**Low shelf-lifting drive unit for warehouses**

**Who needs it**
- Public supply warehouses (medical stores, post) that buy by tender and keep vehicles for ten years or more.
- Their pickers walk too far. A driverless vehicle should run under a storage rack, lift it and bring it to them.

**Load and motion**
- Rack with goods: 1,000 kg, its centre within 100 mm of the lifting axis and up to 950 mm above the floor.
- 2 m/s empty, 1.5 m/s loaded; stops within 2 m from either.
- The vehicle can turn in an aisle while the rack keeps its heading, at up to 60 degrees a second.
- Lifts in 5 s or less.

**What it must fit**
- Racks: flat underside 700 mm across, 225 mm above the floor. Their feet must rise at least 20 mm clear.
- Vehicle, lowered: at most 1,050 long, 850 wide and 215 mm high.
- At most 190 kg, for the sites' service lift tables.
- Docks: two charging contacts 64 mm apart, 74 mm above the floor, 30 A.
- Position is read from codes already laid on the floor.

**Duty and environment**
- 8 hours' running on a charge.
- Indoors, with cardboard dust; concrete floors with steps of up to 3 mm at the joints.

**Safety and service**
- ISO 3691-4; people walk in the same aisles.
- Site technicians change the battery with hand tools, without turning the vehicle over or taking the lift apart.

**Volume and cost**
- 200 a year.
- A middle-priced product: tenders weigh price against upkeep.

**Our means**
- We are a mid-sized maker of handling equipment, with machining, sheet metal, welding, painting and assembly in house. Regular suppliers cover castings, forgings, gears, extrusions, plastics, rubber, printed parts, heat treatment, wiring and electronics.

The designer's answer:

**Where the height goes**

The rack's underside is at 225 mm and its feet must rise 20 mm, so the top has to reach 245 mm or more. I take 194 mm lowered and 60 mm of stroke: 254 mm raised, and 29 mm under the feet.

The 194 mm is a stack. A 160 mm wheel puts its axle at 80 mm, and an 80 mm square motor on that axis reaches 120 mm. The lift frame starts at 130 mm and is 15 mm thick. On it stand a slewing ring (32 mm), an aluminium disc (12 mm) and a rubber pad (5 mm).

**Keeping the drive wheels on the floor**

Two driven wheels on the middle axis let the vehicle turn on the spot, with a caster near each corner. In a rigid frame with six supports, a 3 mm step would hang a drive wheel in the air. Springs over the drive wheels don't work either: loaded, I need about 2 kN on the pair, but the empty vehicle weighs only 1.6 kN, so such springs would lift it off its casters.

I therefore join each drive wheel to the front caster on its side with a rocker, pivoted 155 mm ahead of the axle and 127 mm behind the caster's swivel. With a central load the drive wheels keep 127/437 = 29% of the weight, or 27% once the casters trail by their 20 mm, for as long as the rocker swings freely. A second pin, 36 mm from the pivot, has 0.77 mm of radial play in a polyurethane bush. That frees the rocker for 1.2 degrees each way, and a 4 mm step under the drive wheels uses about 1.1.

A pivot further back would give more grip, but it would tip sooner. With the load's centre 100 mm forward, 9,810 N x 55 mm and the body's 1,340 N x 155 mm hold the tail down with about 750 N m; the rockers stand on their own wheels and don't help. Braking at 0.8 m/s2, with the rack raised by 29 mm and the pivot 70 mm above the floor, tips with 1,000 kg x 0.8 x 0.91 m = 728 N m. So 0.8 m/s2 is the limit with the lift up, with almost no margin. The ramp therefore has to come down from the model's 0.8 to 0.65, which tips with 592 N m. If it fails, the wheels' holding brakes, 2.4 N m each, pull with 720 N. With the rolling resistance they slow a 300 kg rack at 1.7 m/s2, which tips with about 460 N m where 370 hold it. The reducers' friction adds about 6% to the brakes' pull. Brakes of at most 1.4 N m, tolerance included, have to be found: with that friction they pull with 450 N and tip the same rack with about 300 N m. The scanner's field must cover their longer stop with 1,000 kg. Starts are held to 0.5.

With the centre 100 mm to the rear, a start puts about 3.5 kN on each rear caster, rated 4.4 kN. The drive wheels then ask for a friction of about 0.35. A centre 70 mm back and 70 mm to one side can bring one caster to 4.4 kN, if the rear pair takes all the roll. How front and rear share it has to be worked out, or stronger casters found.

Each wheel has a 750 W servo motor and a 12:1 hub reducer with its own wheel bearings. 3,000 rpm gives 2.1 m/s. A loaded start takes 1,165 kg x 0.5 = 580 N, plus some 170 N of rolling resistance: 30 N m a wheel, against 27 rated and 80 peak.

**Raising a tonne**

Four ball screws would serve the load easily, but a chain has to join them, and it would cross both wheel motors in the 10 mm under the frame. They would also leave the whole load on a brake.

I use two cross shafts, at x = 175 and -125 mm, clear of the motors. Each has two 45 mm cranks that push the frame up through 96 mm links. Two tie rods keep the shafts in phase. Four 25 mm posts in lined bushes guide the frame.

A separate crank, on a 400:1 reducer, drives the front shaft through a connecting rod. Its 32.3 mm throw makes the stroke between its two dead centres, so the brake holds little at either end. If it runs on, it only presses the rubber stops a little and turns the lift back.

Lifting 1,040 kg by 60 mm takes 612 J. Over 3.0 rad that is 204 N m on average and about 340 at the peak, or 400 with friction. The reducer is rated 450 in cycles. At 45 degrees a second the 172 degrees take 3.8 s.

The rod pulls with 13.4 kN, 86 mm out from the reducer's face. On the bare 32 mm shaft that is about 360 MPa of bending, so the crank gets two tapered roller bearings of its own and the reducer gives torque alone.

**Turning under the rack**

Outward teeth would put the turning motor outside the ring, where the wheel motors, links and lift reducer already stand. With 170 inward teeth it hangs inside, and a 17-tooth pinion gives 10:1. Bringing a 1 m square, 1,000 kg rack (167 kg m2) to 60 degrees a second in 2 s takes 87 N m plus the ring's friction; 160 is available. Nothing on the disc is powered, so it turns endlessly without a slip ring. A bellows closes all but 5 mm of the gap under the raised disc against dust.

**What 200 a year allows**

The base carries everything and is full of seats at different heights, so I cast it in sand, in A356. I estimate it at 28 kg. The same shape in iron would be about 75 kg and take the vehicle past 190. Casting asks for 1.5 degrees of draft, 3.5 mm root fillets, and rails as wide as the 10 mm floor is thick under most of the small units, so that they freeze with it. Steel bridges over the wheel motors tie the post towers together. The rockers are ductile iron, also sand cast.

Levers, rods and the lift frame are cut from plate and machined. The covers are formed from ABS sheet, 3 mm thick; injection tools would never pay here. Nose and tail share one forming tool and differ only in their cut-outs.

**Stopping for people**

A safety laser scanner looks out of a slot in the nose. Nose and tail are also bumpers, on rubber mounts with 8 mm of travel and two safety edges behind each. A trip brakes the motors on a watched ramp, and torque is removed only at rest or if the ramp fails, because a harder stop could tip the rack. Both ends have a stop button. Nothing scans to the rear, so reversing is only for docking, at 0.05 m/s. Turns also swing the tail and the rack's corners towards people, so the sides and tail need scanners too; their places, clear of the battery's way out and with a view past the rack's legs, have to be worked out.

**Power and cables**

A 51.2 V, 25 Ah pack lies across the tail. It gives 120 A for 10 s; wheels and turntable together draw 90 at most. Cables are plugged or bolted at both ends and tied in cradles along the flanks and through the middle. The four to the lift frame roll in one loop. The wheel motors' leads arch freely, so the rockers can swing.

**Building and opening it**

The rear casters, drives and bumper mounts go into the base first, then the rockers, built on the bench, and their bridges. Shafts, lift gearmotor, trays and harness follow. The lift frame is lowered in complete, and its links slide onto their pins. Bellows, disc and pad, battery and covers come last.

For service the top cover lifts off over the disc after two screws and four clips. Behind the tail, the edge rail and the contacts, the battery slides out over a low part of the rim, lifted by about 5 mm to pass the lower safety edge's plugs.

**Check against the brief**

- Size: met as modelled, 950 x 770 x 194 mm of 1,050 x 850 x 215. The 604 mm disc fits the racks' 700 mm flat. The larger pack and the added scanners may take up to 100 mm more in length and 80 in width.
- Mass: 165 kg estimated, which leaves 25 for the larger pack and the added scanners; to be weighed.
- Rack's feet: met, 29 mm before tyres and frame give; 9 in hand.
- Lift time: met, 3.8 s plus short ramps, of the 5 allowed.
- Payload and its centre: holds by calculation on the ramp, 750 against 592 N m; to be tested with a tall rack. Open for the rear casters, which a centre to the back and side may load up to their rating. Missed if the ramp fails under a lighter rack, which the present holding brakes can tip.
- Speeds: met on new tyres, but only just: 2.0 m/s at the 240 rpm that I allow the wheels. After 0.4 mm of wear that falls short, so the limit must go up to the motors' 250. Loaded speed is held to 1.5. Where dust calls for a lower limit, they are missed: a tyre with more grip must be found, or the buyer asked if the lower speed will do.
- Stopping: 1.5²/(2 x 0.65) = 1.7 m loaded, and 1.5 m empty at 1.3 m/s2, before response time, which may be 0.18 s loaded; to be tested. Missed on the weaker holding brakes alone: (450 + 170) N / 1,165 kg = 0.53 m/s2, which takes at least 2.1 m loaded. This stays open: the brakes must pull harder under heavy racks, or the buyer must say whether 2 m also applies in a fault. The empty stop also asks for a friction of about 165 x 1.3 / (0.27 x 1,340 + 200) = 0.38, where 200 N is the part of the drive units' own weight that the drive wheels carry.
- Turning at 60 degrees a second: met. The drive gives that speed, and with the centre 100 mm off it needs 93 N m plus the ring's friction, of 160.
- 3 mm steps: to be tested. The rockers follow 4 mm under the drive wheels, but the body itself rests on four points, so with an off-centre load one rear caster on a step can take weight off a drive wheel. Those wheel loads have to be worked out first.
- Dock contacts: met in place, 64 mm apart at 74 mm. They lie 39 mm inside the tail's end, so the reach is to be tested at a dock. The charge port and its 10 mm2 leads suit 30 A; the contacts' heating is to be measured there too.
- Floor codes: a camera looks down through the base; reading at speed to be tested.
- 8 hours: missed if it drives throughout. 1,280 Wh allows 160 W on average, and loaded driving takes 170 N x 1.5 m/s = 255 W at the wheels. With half the time empty, (255 + 48)/2 = 152 W leaves too little for losses and electronics. It needs a larger pack, sized on a real shift; its room and weight have to be worked out.
- Dust: to be tested. A dusty floor may not give the friction that starts and stops ask for. A skid can hit someone, so at handover and at each service the stops are measured in the site's dustiest aisle, empty and loaded, and the safety controller's speed limit for the whole site is set so that none runs past 2 m.
- ISO 3691-4: missed at the sides and tail, where nothing yet sees people in a turn; the rest is to be assessed. At speed the nose's 8 mm of travel can't stop the vehicle, so people ahead depend on the scanner.
- Battery change: met for the present pack, with hand tools and the disc in place; to be checked for the larger one.
- Ten years' use: not shown. The base's fatigue and the wear of bushes and tyres have to be worked out from a site's daily lifts and distances.
- Cost: not costed; price and upkeep have to be, before a tender.

The weak spots are my own trades: gentle ramps under load, slow reversing, and a lift with many pins and bushes that technicians must look after.

The gentler ramp, the higher wheel speed limit, the weaker holding brakes with their scanner field, the added scanners and the larger pack aren't yet in the model that follows. It can't be released until all five are in.

design.py (build123d, millimetres) builds the pieces and their assembly, and ends with product, the parts list, where each made piece names the folder of its shop programs. Its other words: bodies: what moves as one, the first standing still; joins: how the copies of a body hold; joints: a tree, each at 0 in the pose drawn; stops: copies that meet at the end of a range; loops: pins that close a linkage; couples: gears, screws, belts and cables; rolls: how it runs on the floor; cables: drawn only; order: each copy with the way it comes from, and how far; show: about six seconds of the product at work; along: threaded on before the wire is fixed; slings: cloth or cord fast to two bodies; carries: the load of its use; yearly: how many are made in a year; spec: the ratings, loads, sizes and flows of such a product; drives: what moves each axis; tools: tool points with their payload; unit: two parts of one bought reducer or screw. Part 1 of 4:

FILE: design.py
"""MK3 shelf-lifting drive unit: two driven wheels on rockers, a crank lift and a turntable. X forward, Y left, Z up."""

import math
from functools import cache

from build123d import *


LENGTH, WIDTH, HEIGHT = 950, 770, 194
SIDES = (1, -1)  # left, right
LEAD = 0.5  # lead-in chamfer of bores and pins
PITCH = {3: 0.5, 4: 0.7, 5: 0.8, 6: 1, 8: 1.25, 10: 1.5, 12: 1, 16: 2}
CLEAR = {3: 3.4, 4: 4.5, 5: 5.5, 6: 6.6, 8: 9, 10: 11, 16: 17}

# Covers
WALL, GAP = 3, 0.6
SKIN_Z, SEAM_Y = 15, 330
END_R = 590  # nose and tail in plan
END_X = LENGTH / 2 - END_R  # centre of the nose's arc
BAND_R, BROW_R = END_R - 18, END_R - 8  # the sunk band, and the band above it
PANEL_X, PANEL_Y, PANEL_Z, PANEL_H = 434, 134, 73, 52  # flat middle panel
PANEL_BLENDS = (4, 6)  # round its floor, and into the band
FASCIA_TOP = 161  # under the top cover
SLOT_Z, SLOT_Y = (128, 154), (216, 242)  # scanner slot: foot and head
DECK_Z, LIP_Z, LIP_R = 183, 157, END_R - 14
WELL_R, WELL_Z = 305, 149  # the top cover lifts off over the disc; the wall of its well stands on the guard ring
LIP_NOTCH = 22
ARCH_X, ARCH_Y, ARCH_Z = 42, 303, 168  # the well and the guard ring are cut back beside the tyres
SIDE_X, SIDE_TOP, SIDE_ROUND, SIDE_LEAN, SIDE_DRAFT = 376, 187, 7, 7, 3
FACE_X, FACE_TOP, TOP_BEVEL, END_BEVEL = 322, 169, 31, 31  # flat of the flank, and the bevels round it
NOTCH_X, NOTCH_Z = 83, 22
SWEEP_W, SWEEP_Y = 92, 347  # notches underneath for the casters
GUIDE_Y, GUIDE_Z, GUIDE_DEPTH, GUIDE_T, GUIDE_NOTCH = 346, (28, 127), 20, 15, 137  # corner light guides
ARM_Y, ARM_Z, ARM_DEPTH = 270, 117, 12  # the light guides in the nose
SLOT_PLAY = 0.4  # over a light guide in its slot
TAIL_LIGHT_Y, TAIL_LIGHT_Z, TAIL_LIGHT_T, TAIL_LIGHT_X = 95, 148, 6, 442
BUTTON_Y, BUTTON_PITCH, BUTTON_Z, PANEL_HOLE = -304, 28, 76, 22.3
STOP_Y, STOP_Z = 162, 80
CONTACT_Y, CONTACT_Z, CONTACT = 32, 74, (22, 34, 20)  # their faces stand 2 proud of the panel

# Turntable
DISC_R, DISC_T, PAD_T, EYE_R = 302, 12, 5, 75
DISC_Z = HEIGHT - PAD_T - DISC_T
PAD_R, TAB_R, TABS = (208, 300), 128, 6
PAD_SLOT_R, PAD_SLOT_W, PAD_SLOT_ANGLE = 253, 18, 42
BELLOWS_R, BELLOWS_H, BELLOWS_FOLDS = (274, 288), 13, 5
GUARD_R, GUARD_T = (274, 310), 3
MODULE, RING_TEETH, PINION_TEETH, BACKLASH = 2, 170, 17, 0.15
RING_R, RACE_R, RING_H, RING_STEP = 212, 192, 29, 3
INNER_BOLT_R, OUTER_BOLT_R = 181, 203
PINION_Z, PINION_T, PINION_BORE = 151, 20, 14
TURN_ANGLE, TURN_RATIO, TURN_PILOT, TURN_BOLT_R = 54, 30, 40, 32
INDEX_R, SPOKE_ANGLE = 120, 45

# Running gear
WHEEL_R, TYRE_W, TRACK, RIM_R, RIM_FLANGE = 80, 50, 660, 68, (69.5, 3)
DISH_Y, DISH_T, HUB_PILOT, HUB_BOLT_R = 341, 8, 30, 27
ROCKER_Y, ROCKER_T, ROCKER_R, ROCKER_HUB, ROCKER_SWING = 281, 22, 60, 38, 2
# The rated load is 1000 kg with its centre within 100 of the turntable's axis and up to 950 high. Under a load the drives hold their torque to 0.5 m/s2 in starting and 0.8 m/s2 in braking,
PIVOT_X, PIVOT_Z, STOP_PIN = 155, 70, -36
# A rocker is free for 1.2 degrees each way, a step of 4 in the floor; beyond that its stop pin presses into a polyurethane bush. At 2 degrees the nose is still 4 off the floor.
CUSHION_BORE, CUSHION_D = 21.5, 32
WHEEL_RATIO, REDUCER_BOLT_R = 12, 52
MOTOR_PILOT, MOTOR_BOLT_R, MOTOR_SHAFT, MOTOR_L = 70, 45, 19, 130  # 80 mm servo flange
CASTER_X, CASTER_Z, CASTER_SEAT, CASTER_R, CASTER_TRAIL, CASTER_ROOM = 282, 99, 16, 37.5, 20, 68
CASTER_W, CASTER_HEAD = 30, 84  # each of its two wheels, and its swivel head

# Lift
STROKE, THROW, LINK, LIFT_RATIO = 60, 45, 96, 400
SHAFT_X, SHAFT_Z, SHAFT_D = (175, -125), 80, 30
LUG_X, LUG_Z, LUG_L, LUG_BOLT, LUG_SEAT = 150, 158, 56, 20, 2
LEVER_T, HUB_R, NOSE_R, KEY_ANGLE = 20, 24, 17, 32
TIE_Y, DRIVE_Y, BLOCK_Y, CRANK_Y = 62, (94, 137), 155, 177.2  # inner faces along the shafts, and the drive lever's outer one too
BLOCK_L, BLOCK_Z, BLOCK_BOLT, BLOCK_BORE, BLOCK_SEAT, BLOCK_SHOULDER = 84, 56, 33.5, 34, 4, 3
PIN_D, PIN_SEAT, BUSH_D, BUSH_FLANGE, ROD_T, END_PLAY, ROD_PLAY = 20, 16, 23, 1.5, 15, 0.1, 0.2
BUSH_LEAD, BLOCK_LEAD = 1.5, 2  # chamfers that take the bend under a wrapped bush's flange, ISO 3547: in bores of 23 and 34
GEAR_X, GEAR_Y, GEAR_Z, GEAR_L, GEAR_SHAFT, GEAR_PILOT, GEAR_BOLT_R = 297, -60, 94, 150, 32, 110, 65  # lift reducer
# The reducer's crank makes the stroke between its two dead centres: 340 N m at the rated load, 400 with friction, and 13.4 kN in the rod.
# If it runs on, it presses the rubber stops by 0.4 at most and turns the lift back.
GEAR_THROW, CONROD = 32.3, 124
ROLLER_BORE, ROLLER_D, ROLLER_T, SHIM_T = 50, 80, 20, 1  # bearings 32010 X
SHOULDER_BORE, SHOULDER_W = 73, 8  # between their cups: each cage has 4 of room
ANGLE_W, ANGLE_H, ANGLE_FOOT, ANGLE_T, ANGLE_Z, HOUSING_L = 120, 117, 113, 16, 35, 61  # reducer bracket
FRAME_Z, FRAME_T, FRAME_R, WINDOW_R, SPOKE_W = 130, 15, 214, (76, 172), 44
POST_X, POST_Y, POST_D, POST_SEAT, POST_BUSH, POST_WASHER = 69, 203, 25, 4, (25, 28, 30), (32, 3)
BUFFER_T, BUFFER_BORE, REST_D = 3, 24, 44  # rubber rings at both ends of the stroke, stretched onto the posts
# A steel bridge over each wheel motor keeps the towers apart: under the rated load they move 0.1 at most
BRIDGE, BRIDGE_Y, BRIDGE_DOWEL, BRIDGE_BOLT = (176, 16), 236, 60, 77

# Base casting
BASE_Z, FLOOR_Z, RIM_Z, RIM_T = 21, 31, 50, 10
DRAFT, STOCK, CAST_FILLET = 1.5, 3, 3.5
BASE_R, BASE_X, BASE_Y = BAND_R - 11, 445, 364
RIM_DIP = (212, 34)  # half width and top of the low rim at both ends; the battery slides out over it
WHEEL_BAY = (84, 264)
LUG_GAP, LUG_OUT = ROCKER_HUB / 2 + BUSH_FLANGE + 0.2, 40  # the rocker's lugs, from its middle
TOWER_R, TOWER_Z, DOME_R, WELL_BORE = 23, FRAME_Z - BUFFER_T, 81, 34
CAMERA_Z, CAMERA, CAMERA_BOLT, DOME_D = 78, (60, 27), 24, 54
UNIT_Z, BRACKET_Z = 35, 52
SPACER_L, TRAY_SPACER, GUARD_SPACERS, CARRIER_SPACER, SCANNER_SPACER, RAIL_SPACER = 90, 20, (60, 110), 25, 35, 10

# Electrics
SHEET_T = 2
BATTERY_X, BATTERY = -302, (172, 340, 110)
UNIT, UNIT_BOLT = (50, 80, 26), 46  # the lift's and the turntable's drives, converter and radio share one footprint
WHEEL_UNIT, COMPUTER, SAFETY = (120, 60, 26), (72, 88, 32), (80, 66, 28)
WHEEL_HOLES, COMPUTER_HOLES, SAFETY_HOLES = ([(s * x, s * y) for s in SIDES] for x, y in ((28, 22), (11, 22), (28, 0)))  # through their cases
DRIVES, WHEEL_DRIVES = {"lift": (375, 116), "turn": (98, -135)}, {"left": (-124, 116), "right": (-124, -116)}
RESISTORS, RESISTOR, RESISTOR_BOLT = [(-12, s * 102) for s in SIDES], (50, 32), (20, 12)  # in the middle bay, 180 from the pack
COMPUTER_AT, RADIO_AT, SPEAKER_AT, SOUND_HOLE = (-129, -291), (386, -114), (-150, 35), 26
CONTACTOR_AT, FUSE_AT, EAR = (-110, 286), (-155, 294), 30
TRAY_X, TRAY_Y, TRAY = -275, 278, (120, 150, 14)
TRAY_Z = CASTER_Z + CASTER_SEAT + TRAY_SPACER
CONVERTER_AT, SAFETY_AT = (-278, -234), (-270, -295)  # on the control tray, 8 and 39 clear of the guard ring
BOARD, BOARD_T, BOARD_BOLT, STANDOFF = (104, 140), 1.6, (46, 64), 8
SCANNER_AT, SCANNER, SCANNER_BODY, SCANNER_BOLT, PLATE_T = (382, 38), (80, 95), 48, 28, 4  # beside the lift reducer's slim stages; its beam, 67 up, is in the middle of the slot
SHELF_X, SHELF_Y = 358, 248
SHELF_Z, PLATE_Z = UNIT_Z + SPACER_L, UNIT_Z + SCANNER_SPACER
BLOCK_X, CONTACT_BLOCK, CONTACT_BOLT = -413, (18, 124, 60), 54
BRACKET_T, BRACKET_BEND, FLANK_REACH, END_REACH, END_BRACKET_Y = 4, 5, 66, (24, 48), (202, 232)
BRACKETS = {"flank": ((FLANK_REACH,), 5, 44, 30), "end": (END_REACH, 6, 29, 24)}  # their holes from the cover, screw, height and width
# Nose and tail are bumpers: each floats on four rubber mounts, 34 N/mm in all, and has 8 of travel. One safety edge lies behind its lip and one behind its brow.
MOUNT_D, MOUNT_H, MOUNT_STUD, MOUNT_TAP, BUMPER_TRAVEL = 20, 20, 18, 7, 8
RAIL_R, RAIL_ANGLE, DRIVER_HOLE = (535, BROW_R - BUMPER_TRAVEL - 8), 32, 13  # what carries the upper edges ends at the outer radius
TAB_Y, TAB, TAB_HOLE, TAB_LEAN, CLIP_ANGLES = 150, (22, 40, 24), 31, 4, (70, 160, 200, 290)  # what holds the top cover; the tabs' foot, height and width
# Cable cradles: x, y, the height of their seat, and the way they point
CRADLES = {"flank": [(x, s * y, z, 0) for x, y, z in ((-75, 254, FRAME_Z), (63, 254, FRAME_Z), (205, 250, 94)) for s in SIDES],
           "cross": [(-200, s * y, 92, s * 90) for y in (165, 55) for s in SIDES],
           "bay": [(-87, -36, UNIT_Z, 180), (-13, -68, 55, 0), (95, -8, UNIT_Z, 180), (56, 0, FRAME_Z + FRAME_T, 0)]}


def polar(r, angle, centre=(0, 0)):
    return centre[0] + r * math.cos(math.radians(angle)), centre[1] + r * math.sin(math.radians(angle))


def ring_of(r, count, start=0, centre=(0, 0)):
    return [polar(r, start + 360 * k / count, centre) for k in range(count)]


def corners(x, y, centre=(0, 0)):
    return [(centre[0] + i * x, centre[1] + j * y) for i in SIDES for j in SIDES]


def bearing_to(a, b):
    return math.degrees(math.atan2(b[1] - a[1], b[0] - a[0])) % 360


def crank_angle(centre, throw, pin, rod, side):
    """The angle of a crank about centre whose rod reaches pin."""
    far = math.dist(centre, pin)
    return bearing_to(centre, pin) + side * math.degrees(math.acos((throw**2 + far**2 - rod**2) / (2 * throw * far)))


# The linkage in the XZ plane, lowered and raised
FRONT_SHAFT, GEAR_AXIS = (SHAFT_X[0], SHAFT_Z), (GEAR_X, GEAR_Z)
CRANK_LOW, CRANK_HIGH = (crank_angle(FRONT_SHAFT, THROW, (LUG_X, LUG_Z + up), LINK, 1) for up in (0, STROKE))
KEY_LOW, TIE_LOW = CRANK_LOW - KEY_ANGLE, CRANK_LOW - 2 * KEY_ANGLE
GEAR_LOW, GEAR_HIGH = (crank_angle(GEAR_AXIS, GEAR_THROW, polar(THROW, a - 2 * KEY_ANGLE, FRONT_SHAFT), CONROD, -1) for a in (CRANK_LOW, CRANK_HIGH))
CRANK_PINS = [polar(THROW, CRANK_LOW, (x, SHAFT_Z)) for x in SHAFT_X]
TIE_PINS = [polar(THROW, TIE_LOW, (x, SHAFT_Z)) for x in SHAFT_X]
LUG_PINS = [(s * LUG_X, LUG_Z) for s in SIDES]
GEAR_PIN = polar(GEAR_THROW, GEAR_LOW, GEAR_AXIS)
ROD_OFF = ROD_PLAY + BUSH_FLANGE  # from a lever's face to its rod
CLIP_OFF = ROD_OFF + ROD_T + ROD_PLAY  # from a lever's face to the circlip
CRANK_OUT = CRANK_Y + LEVER_T

# Bolt patterns
FRAME_TOP = FRAME_Z + FRAME_T
TURN_AT = polar(MODULE * (RING_TEETH - PINION_TEETH) / 2, TURN_ANGLE)
TURN_BOLTS = ring_of(TURN_BOLT_R, 4, TURN_ANGLE + 45, TURN_AT)
OUTER_BOLTS, OUTER_DOWELS = ring_of(OUTER_BOLT_R, 12), ring_of(OUTER_BOLT_R, 2, 15)
INNER_BOLTS = [p for a in (-5.5, 5.5) for p in ring_of(INNER_BOLT_R, TABS, a)]  # in pairs under the pad's tabs
INNER_DOWELS = ring_of(INNER_BOLT_R, 2)
RING_SLIP, RING_SLOT = 8.05, 1.5  # each ring's first dowel slips into a round hole, its second into a slot that is this much longer
POSTS = corners(POST_X, POST_Y)
LUGS = corners(LUG_X, CRANK_Y + LEVER_T / 2)
LUG_BOLTS = [(x + s * LUG_BOLT, y) for x, y in LUGS for s in SIDES]
# Bearing blocks: shaft, the side that they face, and their inner face. The fifth takes the tie rods' pull in the middle of the rear shaft
BLOCK_FACES = [*((x, s, BLOCK_Y) for x in SHAFT_X for s in SIDES), (SHAFT_X[1], 1, -LEVER_T / 2)]
BLOCKS = [(x, s * (y + LEVER_T / 2)) for x, s, y in BLOCK_FACES]
BLOCK_BOLTS = [(x + s * BLOCK_BOLT, y) for x, y in BLOCKS for s in SIDES]
ANGLE_BOLTS = corners(50, 9, (GEAR_X, GEAR_Y - 95))
ANGLE_DOWELS = [(GEAR_X + s * 50, GEAR_Y - 40) for s in SIDES]
BRIDGE_BOLTS, BRIDGE_DOWELS = corners(BRIDGE_BOLT, BRIDGE_Y), corners(BRIDGE_DOWEL, BRIDGE_Y)
CAMERA_BOLTS = corners(CAMERA_BOLT, CAMERA_BOLT)
INDEX_AT = polar(INDEX_R, -SPOKE_ANGLE)
GUARD_POSTS, CARRIER_POSTS = [(x, s * y) for x, y in ((228, 190), (-174, 238)) for s in SIDES], corners(172, 140)
GUARD_Z, CARRIER_Z = LIP_Z - GUARD_T, FRAME_TOP + CARRIER_SPACER
FRONT_GUARD, REAR_GUARD = ((GUARD_POSTS[2 * k:2 * k + 2], GUARD_Z - length) for k, length in enumerate(GUARD_SPACERS))  # bosses and their tops; the rear links slide on over theirs
*BASE_CRADLES, FRAME_CRADLE = [((x, y), z) for places in CRADLES.values() for x, y, z, _ in places]
LIFTING_HOLES = [(x, s * 348) for x in (140, -103) for s in SIDES]  # for M10 eye bolts, behind the side covers
SHELF_POSTS, PLATE_POSTS = [(412, 122), (412, -50)], [(365, -12), (412, -12), (412, 88)]
SCANNER_BOLTS = corners(SCANNER_BOLT, SCANNER_BOLT, SCANNER_AT)
RAIL_POSTS = [(-353, s * ROCKER_Y) for s in SIDES]
TRAY_BOLTS = corners(50, 36, (TRAY_X, 289))
TRAY_POSTS = [(x, s * y) for s in SIDES for x, y in TRAY_BOLTS]
BATTERY_EARS = corners(25, BATTERY[1] / 2 + 11)
BATTERY_BOLTS = [(BATTERY_X + x, y) for x, y in BATTERY_EARS]
UNITS = [*DRIVES.values(), RADIO_AT]
UNIT_BOLTS = [(x, y + s * UNIT_BOLT) for x, y in UNITS for s in SIDES] + [(x + s * RESISTOR_BOLT[0], y + s * RESISTOR_BOLT[1]) for x, y in RESISTORS for s in SIDES]
WHEEL_BOLTS, COMPUTER_BOLTS, SAFETY_BOLTS = ([(x + u, y + v) for x, y in places for u, v in holes] for places, holes in ((WHEEL_DRIVES.values(), WHEEL_HOLES), ([COMPUTER_AT], COMPUTER_HOLES), ([SAFETY_AT], SAFETY_HOLES)))
CONVERTER_BOLTS = ring_of(UNIT_BOLT, 2, 0, CONVERTER_AT)
EAR_BOLTS = [(x, y + s * EAR) for x, y in (CONTACTOR_AT, FUSE_AT) for s in SIDES] + ring_of(EAR, 2, 0, SPEAKER_AT)
CONTACT_BOLTS = [(BLOCK_X, s * CONTACT_BOLT) for s in SIDES]
FLANK_BRACKETS = [(x, s) for s in SIDES for x in (204, -185)]
FLANK_BOLTS = [(x, s * (WIDTH / 2 - WALL - FLANK_REACH)) for x, s in FLANK_BRACKETS]
END_FACE, END_ANGLES = BAND_R - WALL - 0.2, [math.degrees(math.asin(y / BAND_R)) for y in END_BRACKET_Y]
NOSE_MOUNTS, TAIL_MOUNTS = ([polar(END_FACE - reach, s * angle, (END_X, 0)) for s in SIDES for reach in END_REACH] for angle in END_ANGLES)  # each as its own cover sees them
MOUNTS = NOSE_MOUNTS + [(-x, y) for x, y in TAIL_MOUNTS]


# Shapes that many pieces share


def rounded_profile(points, inset=0):
    """A closed outline through (u, v) or (u, v, corner radius), set in by inset."""
    with BuildSketch() as sketch:
        with BuildLine():
            Polyline(*[p[:2] for p in points], close=True)
        make_face()
        for p in points:
            if len(p) > 2:
                fillet(sketch.vertices().sort_by_distance((p[0], p[1], 0))[0], p[2])
        if inset:
            offset(amount=-inset)
    face = sketch.sketch.face()
    return face if face.normal_at().Z > 0 else -face


def turned(points):
    """An outline in radius and height, revolved about Z."""
    return Solid.revolve(Plane.XZ * Face(Wire.make_polygon(points)), 360, Axis.Z)


def slab(x, y, z):
    return Solid.make_box(x[1] - x[0], y[1] - y[0], z[1] - z[0], Plane((x[0], y[0], z[0])))


def rod(d, z0, z1, at=(0, 0)):
    return Solid.make_cylinder(d / 2, z1 - z0, Plane((*at, z0)))


def bore(d, z0, z1, lead=LEAD, top=None):
    """A through bore with a lead-in at both ends; the top one may differ."""
    r, top = d / 2, top or lead
    return turned([(0, z0), (r + lead, z0), (r, z0 + lead), (r, z1 - top), (r + top, z1), (0, z1)])


def seat(d, depth):
    """A bore down from z = 0, with a lead-in at its mouth."""
    return turned([(0, 0), (d / 2 + LEAD, 0), (d / 2, -LEAD), (d / 2, -depth), (0, -depth)])


def barrel(d, z0, z1, edge):
    """A cylinder with both edges chamfered."""
    r = d / 2
    return turned([(0, z0), (r - edge, z0), (r, z0 + edge), (r, z1 - edge), (r - edge, z1), (0, z1)])


def drilled_depth(m, depth):
    return depth + 3 * PITCH[m]


def tapped(m, depth):
    """A blind tapped hole, down from z = 0, with the tap drill's run-out and point."""
    core, deep = (m - PITCH[m]) / 2, drilled_depth(m, depth)
    return turned([(0, 0), (m / 2, 0), (m / 2, -depth), (core, -depth), (core, -deep), (0, -deep - core * math.tan(math.radians(20)))])


def sunk(m, depth):
    """A hole for an ISO 10642 screw, down from z = 0."""
    head, r = 1.12 * m, CLEAR[m] / 2
    return turned([(0, 0), (head, 0), (r, r - head), (r, -depth), (0, -depth)])


def drafted(face, z0, z1, draft=DRAFT):
    """A prism that is the face at z0 and narrows toward z1."""
    prism = Solid.extrude_taper(face, (0, 0, abs(z1 - z0)), draft)
    return Pos(0, 0, z0) * (prism if z1 > z0 else prism.mirror(Plane.XY))


def shouldered_seat(length, reach, r):
    """A pocket that places a block both ways: between its ends, and against a shoulder on the X axis. It is relieved for a cutter of radius r at the corners."""
    x, inner, relief = length / 2, length / 2 - 2 * r - 1, -r - 0.5
    return rounded_profile([(-x, relief, r), (-inner, relief, r), (-inner, 0), (inner, 0), (inner, relief, r), (x, relief, r), (x, reach, r), (-x, reach, r)])


def dowel_slot(first, second):
    """The slot for the second of a ring's two dowels, in line with the first"""
    with BuildSketch() as slot:
        with Locations(second):
            SlotCenterToCenter(RING_SLOT, RING_SLIP, rotation=bearing_to(first, second))
    return slot.face()


def facing_out(x, y):
    """A place whose Y points away from the robot's centre line."""
    return Pos(x, y) * Rot(0, 0, 0 if y > 0 else 180)


def at_height(points, z):
    return [(*p, z) for p in points]


def in_xz(point, y):
    return point[0], y, point[1]


def across(x, y, z, angle=0):
    """A place whose Z points to the robot's right and whose X is raised by angle."""
    return Pos(x, y, z) * Plane.XZ.location * Rot(0, 0, angle)


def outward(side, x, y, z):
    """A place, y from the middle on that side, whose Z points to that side and whose Y is up."""
    return Plane((x, side * y, z), x_dir=(-side, 0, 0), z_dir=(0, side, 0)).location


def on_band(angle, z):
    """A place on the nose's sunk band, with Z pointing out and Y up."""
    out = polar(1, angle)
    return Plane((*polar(BAND_R, angle, (END_X, 0)), z), x_dir=(-out[1], out[0], 0), z_dir=(*out, 0)).location


FLIP, ABOUT = Rot(180, 0, 0), Rot(0, 0, 180)
BUTTON_PLACES = [on_band(math.degrees(math.asin(BUTTON_Y / BAND_R) + k * BUTTON_PITCH / BAND_R), BUTTON_Z) for k in range(4)]
STOP_PLACE = on_band(math.degrees(math.asin(STOP_Y / BAND_R)), STOP_Z)


# Covers: each is the skin less its forming tool

FASCIA = [(350, -5), (END_R - 12, -5), (END_R + 2.1, 25, 10), (BAND_R, 42, 8), (BAND_R, 103, 4), (BROW_R + 1, 110, 8), (BROW_R - 2, 130, 60), (LIP_R - 6, LIP_Z - 0.5, 6), (LIP_R - 94, LIP_Z + 39.5), (350, LIP_Z + 39.5)]
DECK = [(20, 130), (LIP_R + 30, 130), (LIP_R + 1, LIP_Z, 12), (LIP_R - 43, LIP_Z + 20, 40), (450, DECK_Z, 400), (20, DECK_Z)]
BEAD = [(270, 140), (350, 140), (350, DECK_Z - 3), (WELL_R + 12, DECK_Z + 2, 30), (WELL_R + 2, DECK_Z + 2, 7), (WELL_R - 0.5, WELL_Z), (270, WELL_Z)]


def about_nose(points, inset, half_angle):
    """A section in radius and height, swept about the centre of the nose's arc."""
    section = Pos(END_X, 0, 0) * Rot(0, 0, -half_angle) * Plane.XZ.location * rounded_profile(points, inset)
    return Solid.revolve(section, 2 * half_angle, Axis((END_X, 0, 0), (0, 0, 1)))


@cache
def fascia_form(inset):
    """The form that nose and tail share."""
    with BuildPart() as panel:
        for x, ends, edges in ((PANEL_X - inset, 0.5 * inset, 0.85 * inset), (PANEL_X + 30, 23 + 1.27 * inset, 5 + 1.02 * inset)):
            with BuildSketch(Plane.YZ.offset(x)):
                with Locations((0, PANEL_Z)):
                    RectangleRounded(2 * (PANEL_Y + ends), PANEL_H + 2 * edges, 6 + edges)
        loft(ruled=True)
        fillet(panel.faces().sort_by(Axis.X)[0].edges(), PANEL_BLENDS[0] + inset)
    band = about_nose(FASCIA, inset, 44)
    with BuildPart() as form:
        add(band)
        add(panel.part, mode=Mode.SUBTRACT)
        fillet(new_edges(band, panel.part, combined=form.part), PANEL_BLENDS[1] - inset)
    return form.part


@cache
def fascia_shell():
    with BuildPart() as shell:
        add(fascia_form(0))
        add(slab((300, LENGTH), (GAP - SEAM_Y, SEAM_Y - GAP), (SKIN_Z, FASCIA_TOP)), mode=Mode.INTERSECT)
        add(fascia_form(WALL), mode=Mode.SUBTRACT)
        with Locations(STOP_PLACE):
            Cylinder(PANEL_HOLE / 2, 12, mode=Mode.SUBTRACT)  # 22 mm panel hole, IEC 60947
    return shell.part


def nose_windows():
    """The scanner slot and the two slots for the light guides, seen from ahead."""
    (low, high), (foot, head), top = SLOT_Z, SLOT_Y, GUIDE_Z[1] + SLOT_PLAY
    slot = rounded_profile([(-foot, low, 10), (foot, low, 10), (head + 4, high, 3), (-head - 4, high, 3)])
    return [slot, *(rounded_profile([(s * (ARM_Y - 2), ARM_Z, 2.5), (s * (SEAM_Y + 8), ARM_Z, 2.5), (s * (SEAM_Y + 8), top, 2.5), (s * (ARM_Y - 2), top, 2.5)]) for s in SIDES)]


def tail_windows():
    """The tail light's slot and the charging contacts' windows, seen from behind."""
    height = TAIL_LIGHT_T + SLOT_PLAY
    light = Pos(0, TAIL_LIGHT_Z + height / 2) * RectangleRounded(2 * TAIL_LIGHT_Y + 6, height, 2.5).face()
    return [light, *(Pos(s * CONTACT_Y, CONTACT_Z) * RectangleRounded(CONTACT[0] + 4, CONTACT[1] + 4, 4).face() for s in SIDES)]


def make_nose():
    windows = nose_windows()
    with BuildPart() as nose:
        add(fascia_shell())
        with BuildSketch(Plane.YZ.offset(300)):
            add(windows)
        extrude(amount=200, mode=Mode.SUBTRACT)
        with Locations(*BUTTON_PLACES):
            Cylinder(PANEL_HOLE / 2, 12, mode=Mode.SUBTRACT)
    return nose.part


def make_tail():
    windows = tail_windows()
    with BuildPart() as tail:
        add(fascia_shell())
        with BuildSketch(Plane.YZ.offset(300)):
            add(windows)
        extrude(amount=200, mode=Mode.SUBTRACT)
    return tail.part


@cache
def deck_form(inset):
    half = about_nose(DECK, inset, 80) & slab((0, 520), (-370, 370), (140, 200))
    bead = Solid.revolve(Plane.XZ * rounded_profile(BEAD, inset), 360, Axis.Z)
    return half.fuse(half.mirror(Plane.YZ)).cut(rod(2 * WELL_R + 14, WELL_Z - 5, 200)).fuse(bead).clean()


def lip_notches():
    """The four corners of the lip are cut back beside the side covers."""
    on_arc = lambda r, y: (END_X + math.sqrt(r * r - y * y), y)
    a, b = on_arc(LIP_R + 6, SEAM_Y - LIP_NOTCH), on_arc(LIP_R - LIP_NOTCH - 4, SEAM_Y + 4)
    return [[(i * x, j * y) for x, y in (a, (a[0], b[1]), b)] for i in SIDES for j in SIDES]


def make_top_cover():
    notches = [rounded_profile(points) for points in lip_notches()]
    with BuildPart() as cover:
        add(deck_form(0))
        add(slab((-LENGTH, LENGTH), (GAP - SEAM_Y, SEAM_Y - GAP), (LIP_Z, HEIGHT)), mode=Mode.INTERSECT)
        add(deck_form(WALL), mode=Mode.SUBTRACT)
        with BuildSketch(Plane.XY.offset(LIP_Z - 1)):
            add(notches)
        extrude(amount=40, mode=Mode.SUBTRACT)
        add(slab((-ARCH_X, ARCH_X), (-SEAM_Y, SEAM_Y), (LIP_Z, ARCH_Z)), mode=Mode.SUBTRACT)
    return cover.part


def flank_end(z):
    """How far the side cover reaches along X at its rim, at height z."""
    return SIDE_X - (z - SKIN_Z) * math.tan(math.radians(SIDE_LEAN))


def flank_outline(inset):
    return rounded_profile([(-SIDE_X, SKIN_Z, 14), (SIDE_X, SKIN_Z, 14), (flank_end(SIDE_TOP), SIDE_TOP, 32), (-flank_end(SIDE_TOP), SIDE_TOP, 32)], inset)


@cache
def flank_form(inset):
    lean, top, face_y, past = math.radians(SIDE_LEAN), math.radians(TOP_BEVEL), WIDTH / 2, 12
    bevels = [((0, face_y, FACE_TOP), (0, math.sin(top), math.cos(top)))]
    bevels += [((s * FACE_X, face_y, SKIN_Z), (s * math.cos(lean), 1 / math.tan(math.radians(END_BEVEL)), math.sin(lean))) for s in SIDES]
    outline = flank_outline(inset - past * math.tan(math.radians(SIDE_DRAFT)))
    tray = Pos(0, SEAM_Y - past, 0) * Plane.XZ.location * drafted(outline, 0, SEAM_Y - past - face_y + inset, SIDE_DRAFT)
    with BuildPart() as flank:
        add(tray)
        for at, normal in bevels:
            split(bisect_by=Plane(at, z_dir=normal).offset(-inset), keep=Keep.BOTTOM)
        fillet([e for e in flank.edges() if e.bounding_box().min.Y > SEAM_Y], SIDE_ROUND - inset)
    return flank.part


def make_side_cover():
    skin, tool = flank_form(0), flank_form(WALL)
    with BuildPart() as cover:
        add(skin)
        add(slab((-400, 400), (300, SEAM_Y), (0, 200)), mode=Mode.SUBTRACT)
        add(tool, mode=Mode.SUBTRACT)
        add(slab((-NOTCH_X, NOTCH_X), (300, 400), (0, NOTCH_Z)), mode=Mode.SUBTRACT)
        add([slab((s * CASTER_X - SWEEP_W / 2, s * CASTER_X + SWEEP_W / 2), (300, SWEEP_Y), (0, NOTCH_Z)) for s in SIDES], mode=Mode.SUBTRACT)
        add(slab((-400, 400), (300, GUIDE_Y), (GUIDE_Z[0], GUIDE_NOTCH)), mode=Mode.SUBTRACT)
    return cover.part


def make_side_rib():
    """Closes the side cover's rim above the deck."""
    outline = flank_outline(WALL + WALL * math.tan(math.radians(SIDE_DRAFT)))
    below = rounded_profile([(-400, 0), (400, 0), (400, GUIDE_NOTCH), (336, GUIDE_NOTCH, 4), (330, 168, 8), (-330, 168, 8), (-336, GUIDE_NOTCH, 4), (-400, GUIDE_NOTCH)])
    with BuildPart() as rib:
        with BuildSketch():
            add(outline)
            add(below, mode=Mode.SUBTRACT)
        extrude(amount=WALL)
    return rib.part


def make_corner_light_guide():
    """Opal acrylic; stands in the notch of a side cover's end."""
    low, high = GUIDE_Z
    upright = rounded_profile([(flank_end(low) - GUIDE_DEPTH, low), (flank_end(low) - 0.4, low), (flank_end(high) - 0.4, high), (flank_end(high) - GUIDE_DEPTH, high)])
    with BuildPart() as guide:
        extrude(upright, GUIDE_T, dir=(0, 0, 1))
    return guide.part


ARM_BACK = [(END_X + math.sqrt((BROW_R + 1 - ARM_DEPTH) ** 2 - y * y), y) for y in (ARM_Y + 1, SEAM_Y - GAP)]


def make_nose_light_guide():
    """Opal acrylic; lies in its slot of the nose, and comes off with the nose."""
    (x0, y0), (x1, y1) = ARM_BACK
    plan = rounded_profile([(x0, y0), (x0 + 30, y0), (x0 + 30, y1), (x1, y1)])
    with BuildPart() as guide:
        with BuildSketch():
            add(plan)
            with Locations((END_X, 0)):
                Circle(BROW_R + 1, mode=Mode.INTERSECT)
        extrude(amount=GUIDE_Z[1] - ARM_Z)
    return guide.part


def make_tail_light():
    with BuildPart() as light:
        with BuildSketch():
            with Locations((END_X, 0)):
                Circle(LIP_R - 1.5)
            with Locations((TAIL_LIGHT_X + 50, 0)):
                Rectangle(100, 2 * TAIL_LIGHT_Y, mode=Mode.INTERSECT)
        extrude(amount=TAIL_LIGHT_T)
    return light.part


def bent_angle(foot, height, width, t=SHEET_T, radius=SHEET_T):
    """An angle of sheet: the upright's outer face at x = 0, the foot toward -X on z = 0."""
    section = rounded_profile([(0, 0, radius + t), (0, height), (-t, height), (-t, t, radius), (-foot, t), (-foot, 0)])
    return Solid.extrude(Plane.XZ.offset(-width / 2) * section, (0, -width, 0))


CLINCH = {4: (5.4, 7.9), 5: (6.4, 8.7)}  # self-clinching nuts: hole, body


BRACKET_HEEL = 9  # beyond the last hole


def cover_bracket(kind):
    """Screwed down from above, once the top cover is off."""
    reaches, m, height, width = BRACKETS[kind]
    angle = bent_angle(reaches[-1] + BRACKET_HEEL, height, width, BRACKET_T, BRACKET_BEND)
    with BuildPart() as bracket:
        add(angle)
        with Locations(*[(-reach, 0, BRACKET_T) for reach in reaches]):
            Hole(CLEAR[m] / 2)
    return bracket.part


def make_flank_bracket():
    return cover_bracket("flank")


def make_end_bracket():
    return cover_bracket("end")


TAB_FACE = Rot(0, TAB_LEAN, 0) * Pos(0, 0, TAB_HOLE) * Rot(0, 90, 0)  # round the tab's hole, with Z pointing ahead


def make_cover_tab():
    """Bonded under the deck; a screw through the scanner slot locks it to the shelf's wall"""
    (foot, height, width), t = TAB, SHEET_T
    tip, back = polar(height, 90 - TAB_LEAN), 180 - TAB_LEAN
    inside = (-t * math.tan(math.radians(45 - TAB_LEAN / 2)), t, t)
    section = rounded_profile([(0, 0, 2 * t), tip, polar(t, back, tip), inside, (-foot, t), (-foot, 0)])
    with BuildPart() as tab:
        extrude(Plane.XZ * section, width / 2, both=True)
        with Locations(TAB_FACE):
            add(rod(CLINCH[5][0], -t - 1, 1), mode=Mode.SUBTRACT)
    return tab.part


def tab_place(y):
    """Under the slope of the deck, against the back of the shelf's wall."""
    (r1, z1, _), (r0, z0, _) = DECK[3:5]
    slope, centre = math.atan2(z0 - z1, r1 - r0), (END_X, 0)
    up = Vector(*polar(math.sin(slope), bearing_to(centre, (SHELF_X - TAB[0] / 2, y))), math.cos(slope))
    z = z0 - (math.dist(centre, (SHELF_X, y)) - r0) * math.tan(slope) - WALL / math.cos(slope)
    return Plane((SHELF_X, y, z), x_dir=Vector(1, 0, 0) - up * up.X, z_dir=-up).location


def make_cover_clip():
    """Bonded behind the wall of the top cover's well; it snaps under the guard ring's edge"""
    (r1, z1, _), (r0, z0) = BEAD[4:6]
    wall = lambda z: r0 + WALL + 0.01 + (z - z0) * (r1 - r0) / (z1 - z0)
    arm, t, barb, root, top = GUARD_R[1] + 0.2, 1.8, 1.4, LIP_Z + 11, LIP_Z + 21
    section = rounded_profile([(wall(top), top), (wall(root), root), (arm, root - 1.5), (arm, GUARD_Z + 0.1), (arm - barb, GUARD_Z + 0.1 - barb), (arm - barb, GUARD_Z - 1.4), (arm + 0.4, GUARD_Z - 4), (arm + t, GUARD_Z - 4), (arm + t, top)])
    with BuildPart() as clip:
        revolve(Rot(0, 0, -2) * Plane.XZ.location * section, Axis.Z, 4)
    return clip.part


SHELF_WALL, SCANNER_GAP = 40, 70  # no finger passes beside the scanner's head
SHELF_END_X, SHELF_END = SHELF_X + 16, (18, 27)  # end walls: middle, length and height
SHELF_HOLES = [*((p, CLEAR[5]) for p in SHELF_POSTS), *((p, DRIVER_HOLE) for p in NOSE_MOUNTS)]  # the last four let a driver down to the nose's screws
TAB_PLACES = [tab_place(s * TAB_Y) for s in SIDES]
TAB_SCREWS = [place * TAB_FACE for place in TAB_PLACES]
RESCUE_Y, RESCUE_Z = -200, 146
WALL_HOLES = [*((round(p.position.Y, 1), round(p.position.Z - SHELF_Z, 1), 6) for p in TAB_SCREWS), (RESCUE_Y, RESCUE_Z - SHELF_Z, 12.4)]  # y, height, diameter


def scanner_notch():
    """Open to the back, through floor and wall."""
    x, y = SCANNER_AT
    with BuildSketch() as notch:
        with Locations((x, y)):
            Circle(SCANNER[0] / 2)
            Rectangle(100, SCANNER_GAP, align=(Align.MAX, Align.CENTER))
    return notch.sketch.face()


def shelf_plan(back):
    with BuildSketch() as plan:
        with Locations((END_X, 0)):
            Circle(RAIL_R[1])
        with Locations((back + 100, 0)):
            Rectangle(200, 2 * SHELF_Y, mode=Mode.INTERSECT)
        for at, d in SHELF_HOLES:
            with Locations(at):
                Circle(d / 2, mode=Mode.SUBTRACT)
    return plan.sketch.face()


def make_scanner_shelf():
    """Floor, back wall and ends of the scanner slot; the nose's upper safety edge is bonded under it."""
    wall, floor, notch = Pos(SHELF_X, 0, 0) * ABOUT * bent_angle(3 * SHEET_T, SHELF_WALL, 2 * SHELF_Y), shelf_plan(SHELF_X + 3 * SHEET_T), scanner_notch()
    ends = [Pos(SHELF_END_X, s * (SHELF_Y + 2 * SHEET_T), 0) * Rot(0, 0, s * 90) * bent_angle(3 * SHEET_T, SHELF_END[1], SHELF_END[0]) for s in SIDES]
    with BuildPart() as shelf:
        add([wall, *ends])
        extrude(floor, SHEET_T)
        extrude(notch, SHELF_WALL, dir=(0, 0, 1), mode=Mode.SUBTRACT)
        with BuildSketch(Plane.YZ.offset(SHELF_X)):
            for y, z, d in WALL_HOLES:
                with Locations((y, z)):
                    Circle(d / 2)
        extrude(amount=SHEET_T, mode=Mode.SUBTRACT)
    return shelf.part


def make_scanner_plate():
    """Screwed under the scanner on the bench, and then onto three spacers"""
    ear, size = 16, SCANNER[0]
    with BuildPart() as plate:
        with BuildSketch():
            with Locations(SCANNER_AT):
                RectangleRounded(size, size, 2)
            for x, y in PLATE_POSTS:
                with Locations((x, (y + SCANNER_AT[1]) / 2)):
                    SlotCenterToCenter(abs(y - SCANNER_AT[1]), ear, rotation=90)
            with Locations(*PLATE_POSTS, *SCANNER_BOLTS):
                Circle(CLEAR[5] / 2, mode=Mode.SUBTRACT)
        extrude(amount=PLATE_T)
    return plate.part


def make_edge_rail():
    """Carries the tail's upper safety edge; it comes off for the battery. Drawn as the tail sees it"""
    inner, outer = RAIL_R
    with BuildPart() as rail:
        with BuildSketch():
            SlotArc(Edge.make_circle((inner + outer) / 2, Plane((END_X, 0, 0)), -RAIL_ANGLE, RAIL_ANGLE), outer - inner)
            with Locations(*[(-x, y) for x, y in RAIL_POSTS]):
                Circle(CLEAR[5] / 2, mode=Mode.SUBTRACT)
            with Locations(*TAIL_MOUNTS[::2]):
                Circle(DRIVER_HOLE / 2, mode=Mode.SUBTRACT)
        extrude(amount=PLATE_T)
    return rail.part


# Turntable


def make_pad():
    tab = rounded_profile([(TAB_R, -20, 8), (PAD_R[0] + 8, -40), (PAD_R[0] + 8, 40), (TAB_R, 20, 8)])
    with BuildPart() as pad:
        with BuildSketch() as face:
            Circle(PAD_R[1])
            Circle(PAD_R[0], mode=Mode.SUBTRACT)
            with PolarLocations(0, TABS):
                add(tab)
            fillet([v for v in face.vertices() if abs(math.hypot(v.X, v.Y) - PAD_R[0]) < 0.01], 10)
            with PolarLocations(0, TABS, 180 / TABS):
                SlotArc(Edge.make_circle(PAD_SLOT_R, start_angle=-PAD_SLOT_ANGLE / 2, end_angle=PAD_SLOT_ANGLE / 2), PAD_SLOT_W, mode=Mode.SUBTRACT)
        extrude(amount=PAD_T)
    return pad.part


INDEX_TAP = 7.5


def make_disc():
    slot = dowel_slot(*INNER_DOWELS)
    with BuildPart() as disc:
        add(turned([(EYE_R, 0), (DISC_R, 0), (DISC_R, DISC_T - 1), (DISC_R - 1, DISC_T), (EYE_R + 1, DISC_T), (EYE_R, DISC_T - 1)]))
        with Locations(*at_height(INNER_BOLTS, DISC_T)):
            add(sunk(8, DISC_T), mode=Mode.SUBTRACT)
        with Locations(INNER_DOWELS[0]):
            add(rod(RING_SLIP, 0, DISC_T), mode=Mode.SUBTRACT)
        extrude(slot, DISC_T, dir=(0, 0, 1), mode=Mode.SUBTRACT)
        with Locations(Pos(*INDEX_AT, 0) * FLIP):
            add(tapped(5, INDEX_TAP), mode=Mode.SUBTRACT)
    return disc.part


def make_guard_ring():
    """Carries the foot of the bellows and the top cover's well"""
    with BuildPart() as ring:
        with BuildSketch():
            Circle(GUARD_R[1])
            Rectangle(2 * GUARD_R[1] + 2, 2 * ARCH_Y, mode=Mode.INTERSECT)
            Circle(GUARD_R[0], mode=Mode.SUBTRACT)
            with Locations(*GUARD_POSTS):
                Circle(CLEAR[5] / 2, mode=Mode.SUBTRACT)
        extrude(amount=GUARD_T)
    return ring.part


def make_bellows_carrier():
    """Takes the head of the bellows up with the lift frame, 5 under the turning disc"""
    inner, outer = BELLOWS_R
    with BuildPart() as ring:
        with BuildSketch() as plan:
            Circle(outer)
            Circle(inner, mode=Mode.SUBTRACT)
            for post in CARRIER_POSTS:
                end = polar(inner + 2, bearing_to((0, 0), post))
                SlotCenterPoint(((post[0] + end[0]) / 2, (post[1] + end[1]) / 2), end, 16)
            fillet([v for v in plan.vertices() if abs(math.hypot(v.X, v.Y) - inner) < 0.01 and abs(v.Y) > 1], 6)
            with Locations(*CARRIER_POSTS):
                Circle(CLEAR[4] / 2, mode=Mode.SUBTRACT)
        extrude(amount=SHEET_T)
    return ring.part


def make_hub_cover():
    with BuildPart() as cover:
        with BuildSketch():
            Circle(EYE_R + 12)
            Circle(DOME_D / 2 + 0.5, mode=Mode.SUBTRACT)
            with Locations(*CAMERA_BOLTS):
                Circle(CLEAR[4] / 2, mode=Mode.SUBTRACT)
        extrude(amount=SHEET_T)
    return cover.part


# Base and running gear

DOMES, CASTER_SPOT, LENS_BORE = [(-CASTER_X, s * ROCKER_Y) for s in SIDES], CASTER_HEAD + 2, (DOME_D + 1, 24)
PIN_MOUTHS = [outward(s, x, ROCKER_Y + LUG_OUT, PIVOT_Z) for s in SIDES for x in (PIVOT_X, PIVOT_X + STOP_PIN)]
# Ribs: (x0, y0, x1, y1, thickness, top), each on both sides
FRONT_RIB, REAR_RIB, LUG_RIB = 228, -200, 251
RIBS = [(FRONT_RIB, 0, FRONT_RIB, 222, 12, 92), (FRONT_RIB, 222, 204, LUG_RIB, 11, 89), (166, LUG_RIB, 204, LUG_RIB, 13, 90), (80, LUG_RIB, 110, LUG_RIB, 13, 90), (160, 0, 160, 165, 22, 50),
        (REAR_RIB, 0, REAR_RIB, 205, 14, 90), (REAR_RIB, 205, REAR_RIB, 232, 12, 66), (-230, 232, REAR_RIB, 232, 14, 64), (REAR_RIB, 232, -72, 232, 13, 42),
        (REAR_RIB + 6, 68, FRONT_RIB - 8, 68, 22, 53), (REAR_RIB + 2, 165, -125, 165, 14, 44)]
# On the right only, two more carry the connecting rod's pull from the reducer's pad to the front bearing block: (x0, x1, y, thickness, top)
KNEE, BUTTRESS, BUTTRESS_FALL = (160, FRONT_RIB - 6, -100, 18, 51), (FRONT_RIB + 4, 366, -188, 16, 76), 15
FEEDER = (FRONT_RIB + 12, FRONT_RIB + 24, -129, 24, ANGLE_Z)  # a low web, through which the front rib feeds the reducer's pad
CONROD_NOTCH = (-146, 30, 74)  # in the front rib: middle, width and floor
# Where no chill lies under them, the small units and the low cradles sit on rails or bosses as wide as the floor is thick, which freeze with the floor
SEAT_W, LOW_CRADLES = FLOOR_Z - BASE_Z, [p for p, z in BASE_CRADLES if z == UNIT_Z]
# Bosses: (places, radius, machined top)
BOSSES = [(POSTS, TOWER_R, TOWER_Z), *((places, 11, z) for places, z in (FRONT_GUARD, REAR_GUARD)), (FLANK_BOLTS, 9, BRACKET_Z), (LIFTING_HOLES, 11, BRACKET_Z), (BATTERY_BOLTS, 11, UNIT_Z), (SHELF_POSTS + PLATE_POSTS + CONTACT_BOLTS, 7, UNIT_Z), (EAR_BOLTS + LOW_CRADLES, SEAT_W / 2, UNIT_Z),
          (MOUNTS, MOUNT_D / 2, BRACKET_Z), *(([p], 8, z) for p, z in BASE_CRADLES if UNIT_Z < z < FRAME_Z), ([(0, 0)], 44, CAMERA_Z), (DOMES, DOME_R, CASTER_Z + CASTER_SEAT)]
SWITCH_Y, SWITCH_FOOT, SWITCH_W = 17, (-68, 33), 36
SWITCH_BOLTS = [(SWITCH_FOOT[0] + s * 9, SWITCH_FOOT[1] + 2) for s in SIDES]
UNIT_PADS, PIERS = ((UNIT[0] - 10, UNIT[1] - 8), (14, 2 * UNIT_BOLT + 14)), corners(POST_X, 240.5)
# Rails along X and along Y: (places of the units, length, distances from the unit's middle)
X_RAILS = [(WHEEL_DRIVES.values(), WHEEL_UNIT[0] - 14, (-21, 21)), ([COMPUTER_AT], COMPUTER[0] - 14, (0, *(y for _, y in COMPUTER_HOLES))), (RESISTORS, RESISTOR[0], (-11, 11))]
Y_RAILS = [(DRIVES.values(), UNIT_PADS[1][1], (0,)), (DRIVES.values(), 24, (-20, 20)), (SWITCH_BOLTS, 20, (0,))]

# Pads: (places, length, width, machined top); the last are the piers of the bridges
PADS = [*(([RADIO_AT], *pad, UNIT_Z) for pad in UNIT_PADS),
        *(([(x, y + v) for x, y in places for v in offsets], length, SEAT_W, UNIT_Z) for places, length, offsets in X_RAILS),
        *(([(x + u, y) for x, y in places for u in offsets], SEAT_W, length, UNIT_Z) for places, length, offsets in Y_RAILS),
        ([(GEAR_X, GEAR_Y - ANGLE_FOOT / 2)], ANGLE_W - 4, ANGLE_FOOT, ANGLE_Z), (PIERS, 34, 37, FRAME_Z)]
BLOCK_POCKET, BLOCK_LEDGE = (BLOCK_L + 0.05, LEVER_T + 10, 8.5), 6
BLOCK_SEATS = [Pos(x, s * y) * Rot(0, 0, 90 - s * 90) for x, s, y in BLOCK_FACES]
LUG_MID, LUG_LENGTH, LUG_TOP = PIVOT_X + STOP_PIN / 2, abs(STOP_PIN) + 40, PIVOT_Z + 24
# Tapped holes from above: (places, top, thread, depth)
BASE_TAPS = [(BLOCK_BOLTS, BLOCK_Z, 8, 21), (BRIDGE_BOLTS, FRAME_Z, 8, 19), (LIFTING_HOLES, BRACKET_Z, 10, 20), (*FRONT_GUARD, 5, 12), (*REAR_GUARD, 5, 12), (FLANK_BOLTS, BRACKET_Z, 5, 14), (MOUNTS, BRACKET_Z, 6, MOUNT_STUD + 2),
             *(([p], z, 5, 12) for p, z in BASE_CRADLES if z > UNIT_Z), (CAMERA_BOLTS, CAMERA_Z, 4, 15), (TRAY_POSTS, CASTER_Z + CASTER_SEAT, 4, 10), (RAIL_POSTS, CASTER_Z + CASTER_SEAT, 5, 12)]
BASE_THROUGH = [(ANGLE_BOLTS, ANGLE_Z, BASE_Z, 10), (BATTERY_BOLTS, UNIT_Z, BASE_Z, 8), (SHELF_POSTS + PLATE_POSTS + CONTACT_BOLTS + LOW_CRADLES, UNIT_Z, BASE_Z, 5), (UNIT_BOLTS + EAR_BOLTS + SWITCH_BOLTS + WHEEL_BOLTS + COMPUTER_BOLTS, UNIT_Z, BASE_Z, 4)]
LUG_FACE_Z, DOWEL_DEPTH = PIVOT_Z - 17, 12
BUSH_Z, POST_STOP_Z, POST_LAND = TOWER_Z - POST_BUSH[2], 90, POST_D + 1  # each guide bush sits on a land, whose underside is the lift's upper stop


def base_plan(inset=0):
    with BuildSketch() as plan:
        Rectangle(2 * (BASE_X - inset), 2 * (BASE_Y - inset))
        for s in SIDES:
            with Locations((s * END_X, 0)):
                Circle(BASE_R - inset, mode=Mode.INTERSECT)
        fillet(plan.vertices(), 50 - inset)
    return plan.sketch.face()


@cache
def upstand(length, width, top, stock=0):
    """A rib, pad or (without a length) boss with its draft and a fillet to the floor; length and width are those of its top."""
    foot, slope = FLOOR_Z - 0.2, math.tan(math.radians(DRAFT))
    grow, r = (top - foot) * slope, min(length / 2 - 1, width / 2 - 1, 6)
    plan = lambda more: (RectangleRounded(length + 2 * more, width + 2 * more, r + more) if length else Circle(width / 2 + more)).face()
    wall = drafted(plan(grow), foot, top + stock) if length else Solid.make_cone(width / 2 + grow, width / 2 - stock * slope, top + stock - foot, Plane.XY.offset(foot))
    whole = wall.fuse(Solid.extrude(Pos(0, 0, foot) * plan(grow + CAST_FILLET + 0.5), (0, 0, -1))).clean()
    root = [f for f in whole.faces() if f.inner_wires()][0].inner_wires()[0]
    return whole.fillet(CAST_FILLET, root.edges())


def base_hollows(stock):
    """The cored rooms under the rear casters' domes and the floor camera."""
    dome = [(0, BASE_Z - 1), (CASTER_ROOM + 1, BASE_Z - 1), (CASTER_ROOM - 1, CASTER_Z - 11), (CASTER_ROOM - 9, CASTER_Z - STOCK), (0, CASTER_Z - STOCK)]
    view = [(0, BASE_Z - 1), (37, BASE_Z - 1), (DOME_D / 2 - STOCK + 0.5, CAMERA_Z - 16), (DOME_D / 2 - STOCK + 0.5, CAMERA_Z + stock + 1), (0, CAMERA_Z + stock + 1)]
    return [turned(view), *(Pos(*p) * turned(dome) for p in DOMES)]


@cache
def base_casting(stock):
    """The base without its cored rooms, with stock on the faces that are milled."""
    lug_t = LUG_OUT - LUG_GAP + 2 * STOCK - 1
    bays = [Pos(0, s * (WHEEL_BAY[1] + 60)) * RectangleRounded(2 * WHEEL_BAY[0] + 2, 122, 14).face() for s in SIDES]
    ribs = [[Pos((x0 + x1) / 2, s * (y0 + y1) / 2 if y0 else 0) * Rot(0, 0, s * bearing_to((x0, y0), (x1, y1))) * upstand(math.dist((x0, y0), (x1, y1)) * (1 if y0 else 2) + t, t, top)
             for s in (SIDES if y0 else (1,))] for x0, y0, x1, y1, t, top in RIBS]
    knee, buttress, feeder = (Pos((x0 + x1) / 2, y) * upstand(x1 - x0 + t, t, top) for x0, x1, y, t, top in (KNEE, BUTTRESS, FEEDER))
    buttress = buttress.split(Plane((BUTTRESS[0] + 22, 0, BUTTRESS[4]), z_dir=in_xz(polar(1, 90 - BUTTRESS_FALL), 0)), Keep.BOTTOM)
    bosses = [[Pos(*p) * upstand(0, 2 * r, top, stock) for p in places] for places, r, top in BOSSES]
    bosses[-1] = [dome & drafted(base_plan(0.4), BASE_Z, FRAME_Z) for dome in bosses[-1]]  # the domes run out in the rim
    pads = [[Pos(*p) * upstand(length, width, top, stock) for p in places] for places, length, width, top in PADS]
    pedestals = [seat_place * Pos(0, (LEVER_T - BLOCK_LEDGE) / 2) * upstand(BLOCK_L + 14, LEVER_T + BLOCK_LEDGE, BLOCK_Z + BLOCK_SEAT) for seat_place in BLOCK_SEATS]
    lugs = [Pos(LUG_MID, s * ROCKER_Y + k * (LUG_OUT + LUG_GAP) / 2) * upstand(LUG_LENGTH, lug_t, LUG_TOP) for s in SIDES for k in SIDES]
    wells = [Solid.make_cone(CASTER_ROOM - 1, CASTER_ROOM, 38, Plane((CASTER_X, s * ROCKER_Y, BASE_Z - 1))) for s in SIDES]
    tray, room = drafted(base_plan(), BASE_Z, RIM_Z), drafted(base_plan(RIM_T), RIM_Z + 1, FLOOR_Z)
    room = room.fillet(CAST_FILLET, room.faces().sort_by(Axis.Z)[0].edges())
    dips = [drafted((Pos(s * BASE_X, 0) * Rectangle(130, 2 * RIM_DIP[0])).face(), RIM_Z + 2, RIM_DIP[1], 10) for s in SIDES]
    notch = drafted((Pos(FRONT_RIB, CONROD_NOTCH[0]) * Rectangle(30, CONROD_NOTCH[1] + 8)).face(), CONROD_NOTCH[2] + 22, CONROD_NOTCH[2], 10)
    openings = [drafted(bay, RIM_Z + 2, BASE_Z - 1) for bay in bays] + wells + [notch]
    with BuildPart() as casting:
        add(tray)
        add([room, *dips], mode=Mode.SUBTRACT)
        for family in (*ribs, knee, buttress, feeder, *bosses, *pads, pedestals, lugs):
            add(family)
        add(openings, mode=Mode.SUBTRACT)
    return casting.part


def make_base():
    casting, hollows, pocket = base_casting(0), base_hollows(0), shouldered_seat(*BLOCK_POCKET)
    with BuildPart() as base:
        add(casting)
        add(hollows, mode=Mode.SUBTRACT)
        with BuildSketch(Plane.XY.offset(BLOCK_Z)):  # seats of the bearing blocks
            with Locations(*BLOCK_SEATS):
                add(pocket)
        extrude(amount=SHAFT_Z - BLOCK_Z, mode=Mode.SUBTRACT)
        for s in SIDES:
            span = (LUG_MID - LUG_LENGTH / 2 - 3, LUG_MID + LUG_LENGTH / 2 + 3)
            add(slab(span, (s * ROCKER_Y - LUG_GAP, s * ROCKER_Y + LUG_GAP), (FLOOR_Z + 5, LUG_TOP + 1)), mode=Mode.SUBTRACT)
            for k in SIDES:  # faces for the pins' heads and circlips
                add(slab(span, sorted(s * ROCKER_Y + k * (LUG_OUT + v) for v in (0, 5)), (LUG_FACE_Z, LUG_TOP + 1)), mode=Mode.SUBTRACT)
        with Locations(*PIN_MOUTHS):
            add(seat(PIN_D, 2 * LUG_OUT), mode=Mode.SUBTRACT)
        with Locations(*DOMES):
            add([rod(CASTER_SPOT, BASE_Z, CASTER_Z), rod(CLEAR[16], CASTER_Z, FRAME_Z)], mode=Mode.SUBTRACT)
        with Locations(*POSTS):
            add([rod(WELL_BORE, BASE_Z, POST_STOP_Z), rod(POST_LAND, POST_STOP_Z, BUSH_Z), Pos(0, 0, TOWER_Z) * seat(POST_BUSH[1], POST_BUSH[2]), rod(2 * TOWER_R + 2, TOWER_Z, FRAME_Z)], mode=Mode.SUBTRACT)
        add([rod(10, BASE_Z, ANGLE_Z, p) for p in ANGLE_DOWELS] + [rod(8, FRAME_Z - DOWEL_DEPTH, FRAME_Z, p) for p in BRIDGE_DOWELS], mode=Mode.SUBTRACT)
        add([rod(LENS_BORE[0], CAMERA_Z - LENS_BORE[1], CAMERA_Z), rod(SOUND_HOLE, BASE_Z, FLOOR_Z, SPEAKER_AT)], mode=Mode.SUBTRACT)
        for places, top, m, depth in BASE_TAPS:
            with Locations(*at_height(places, top)):
                add(tapped(m, depth), mode=Mode.SUBTRACT)
        for places, top, bottom, m in BASE_THROUGH:
            with Locations(*places):
                add(rod(m, bottom, top), mode=Mode.SUBTRACT)
    return base.part


BRIDGE_SLIP = 8.05


def make_bridge():
    length, size = BRIDGE
    with BuildPart() as bridge:
        Box(length, size, size, align=(Align.CENTER, Align.CENTER, Align.MIN))
        for x, d in ((BRIDGE_BOLT, CLEAR[8]), (BRIDGE_DOWEL, BRIDGE_SLIP)):
            with Locations((x, 0, size), (-x, 0, size)):
                Hole(d / 2)
    return bridge.part


# The rocker lies about its pivot, with the robot's axes
AXLE = (-PIVOT_X, WHEEL_R - PIVOT_Z)
STEM_X, STEM_Z = CASTER_X - PIVOT_X, CASTER_Z - PIVOT_Z
STEM_R, ROCKER_WEB, ROCKER_ARM = 28, 15, 35
MOTOR_BOLTS, REDUCER_BOLTS, HUB_BOLTS = ring_of(MOTOR_BOLT_R, 4, 45), ring_of(REDUCER_BOLT_R, 8, 22.5), ring_of(HUB_BOLT_R, 6)


def both_ways(face, thickness):
    """A prism across Y, with draft from the parting at y = 0."""
    return Plane.XZ.location * drafted(face, 0, thickness / 2).fuse(drafted(face, 0, -thickness / 2)).clean()
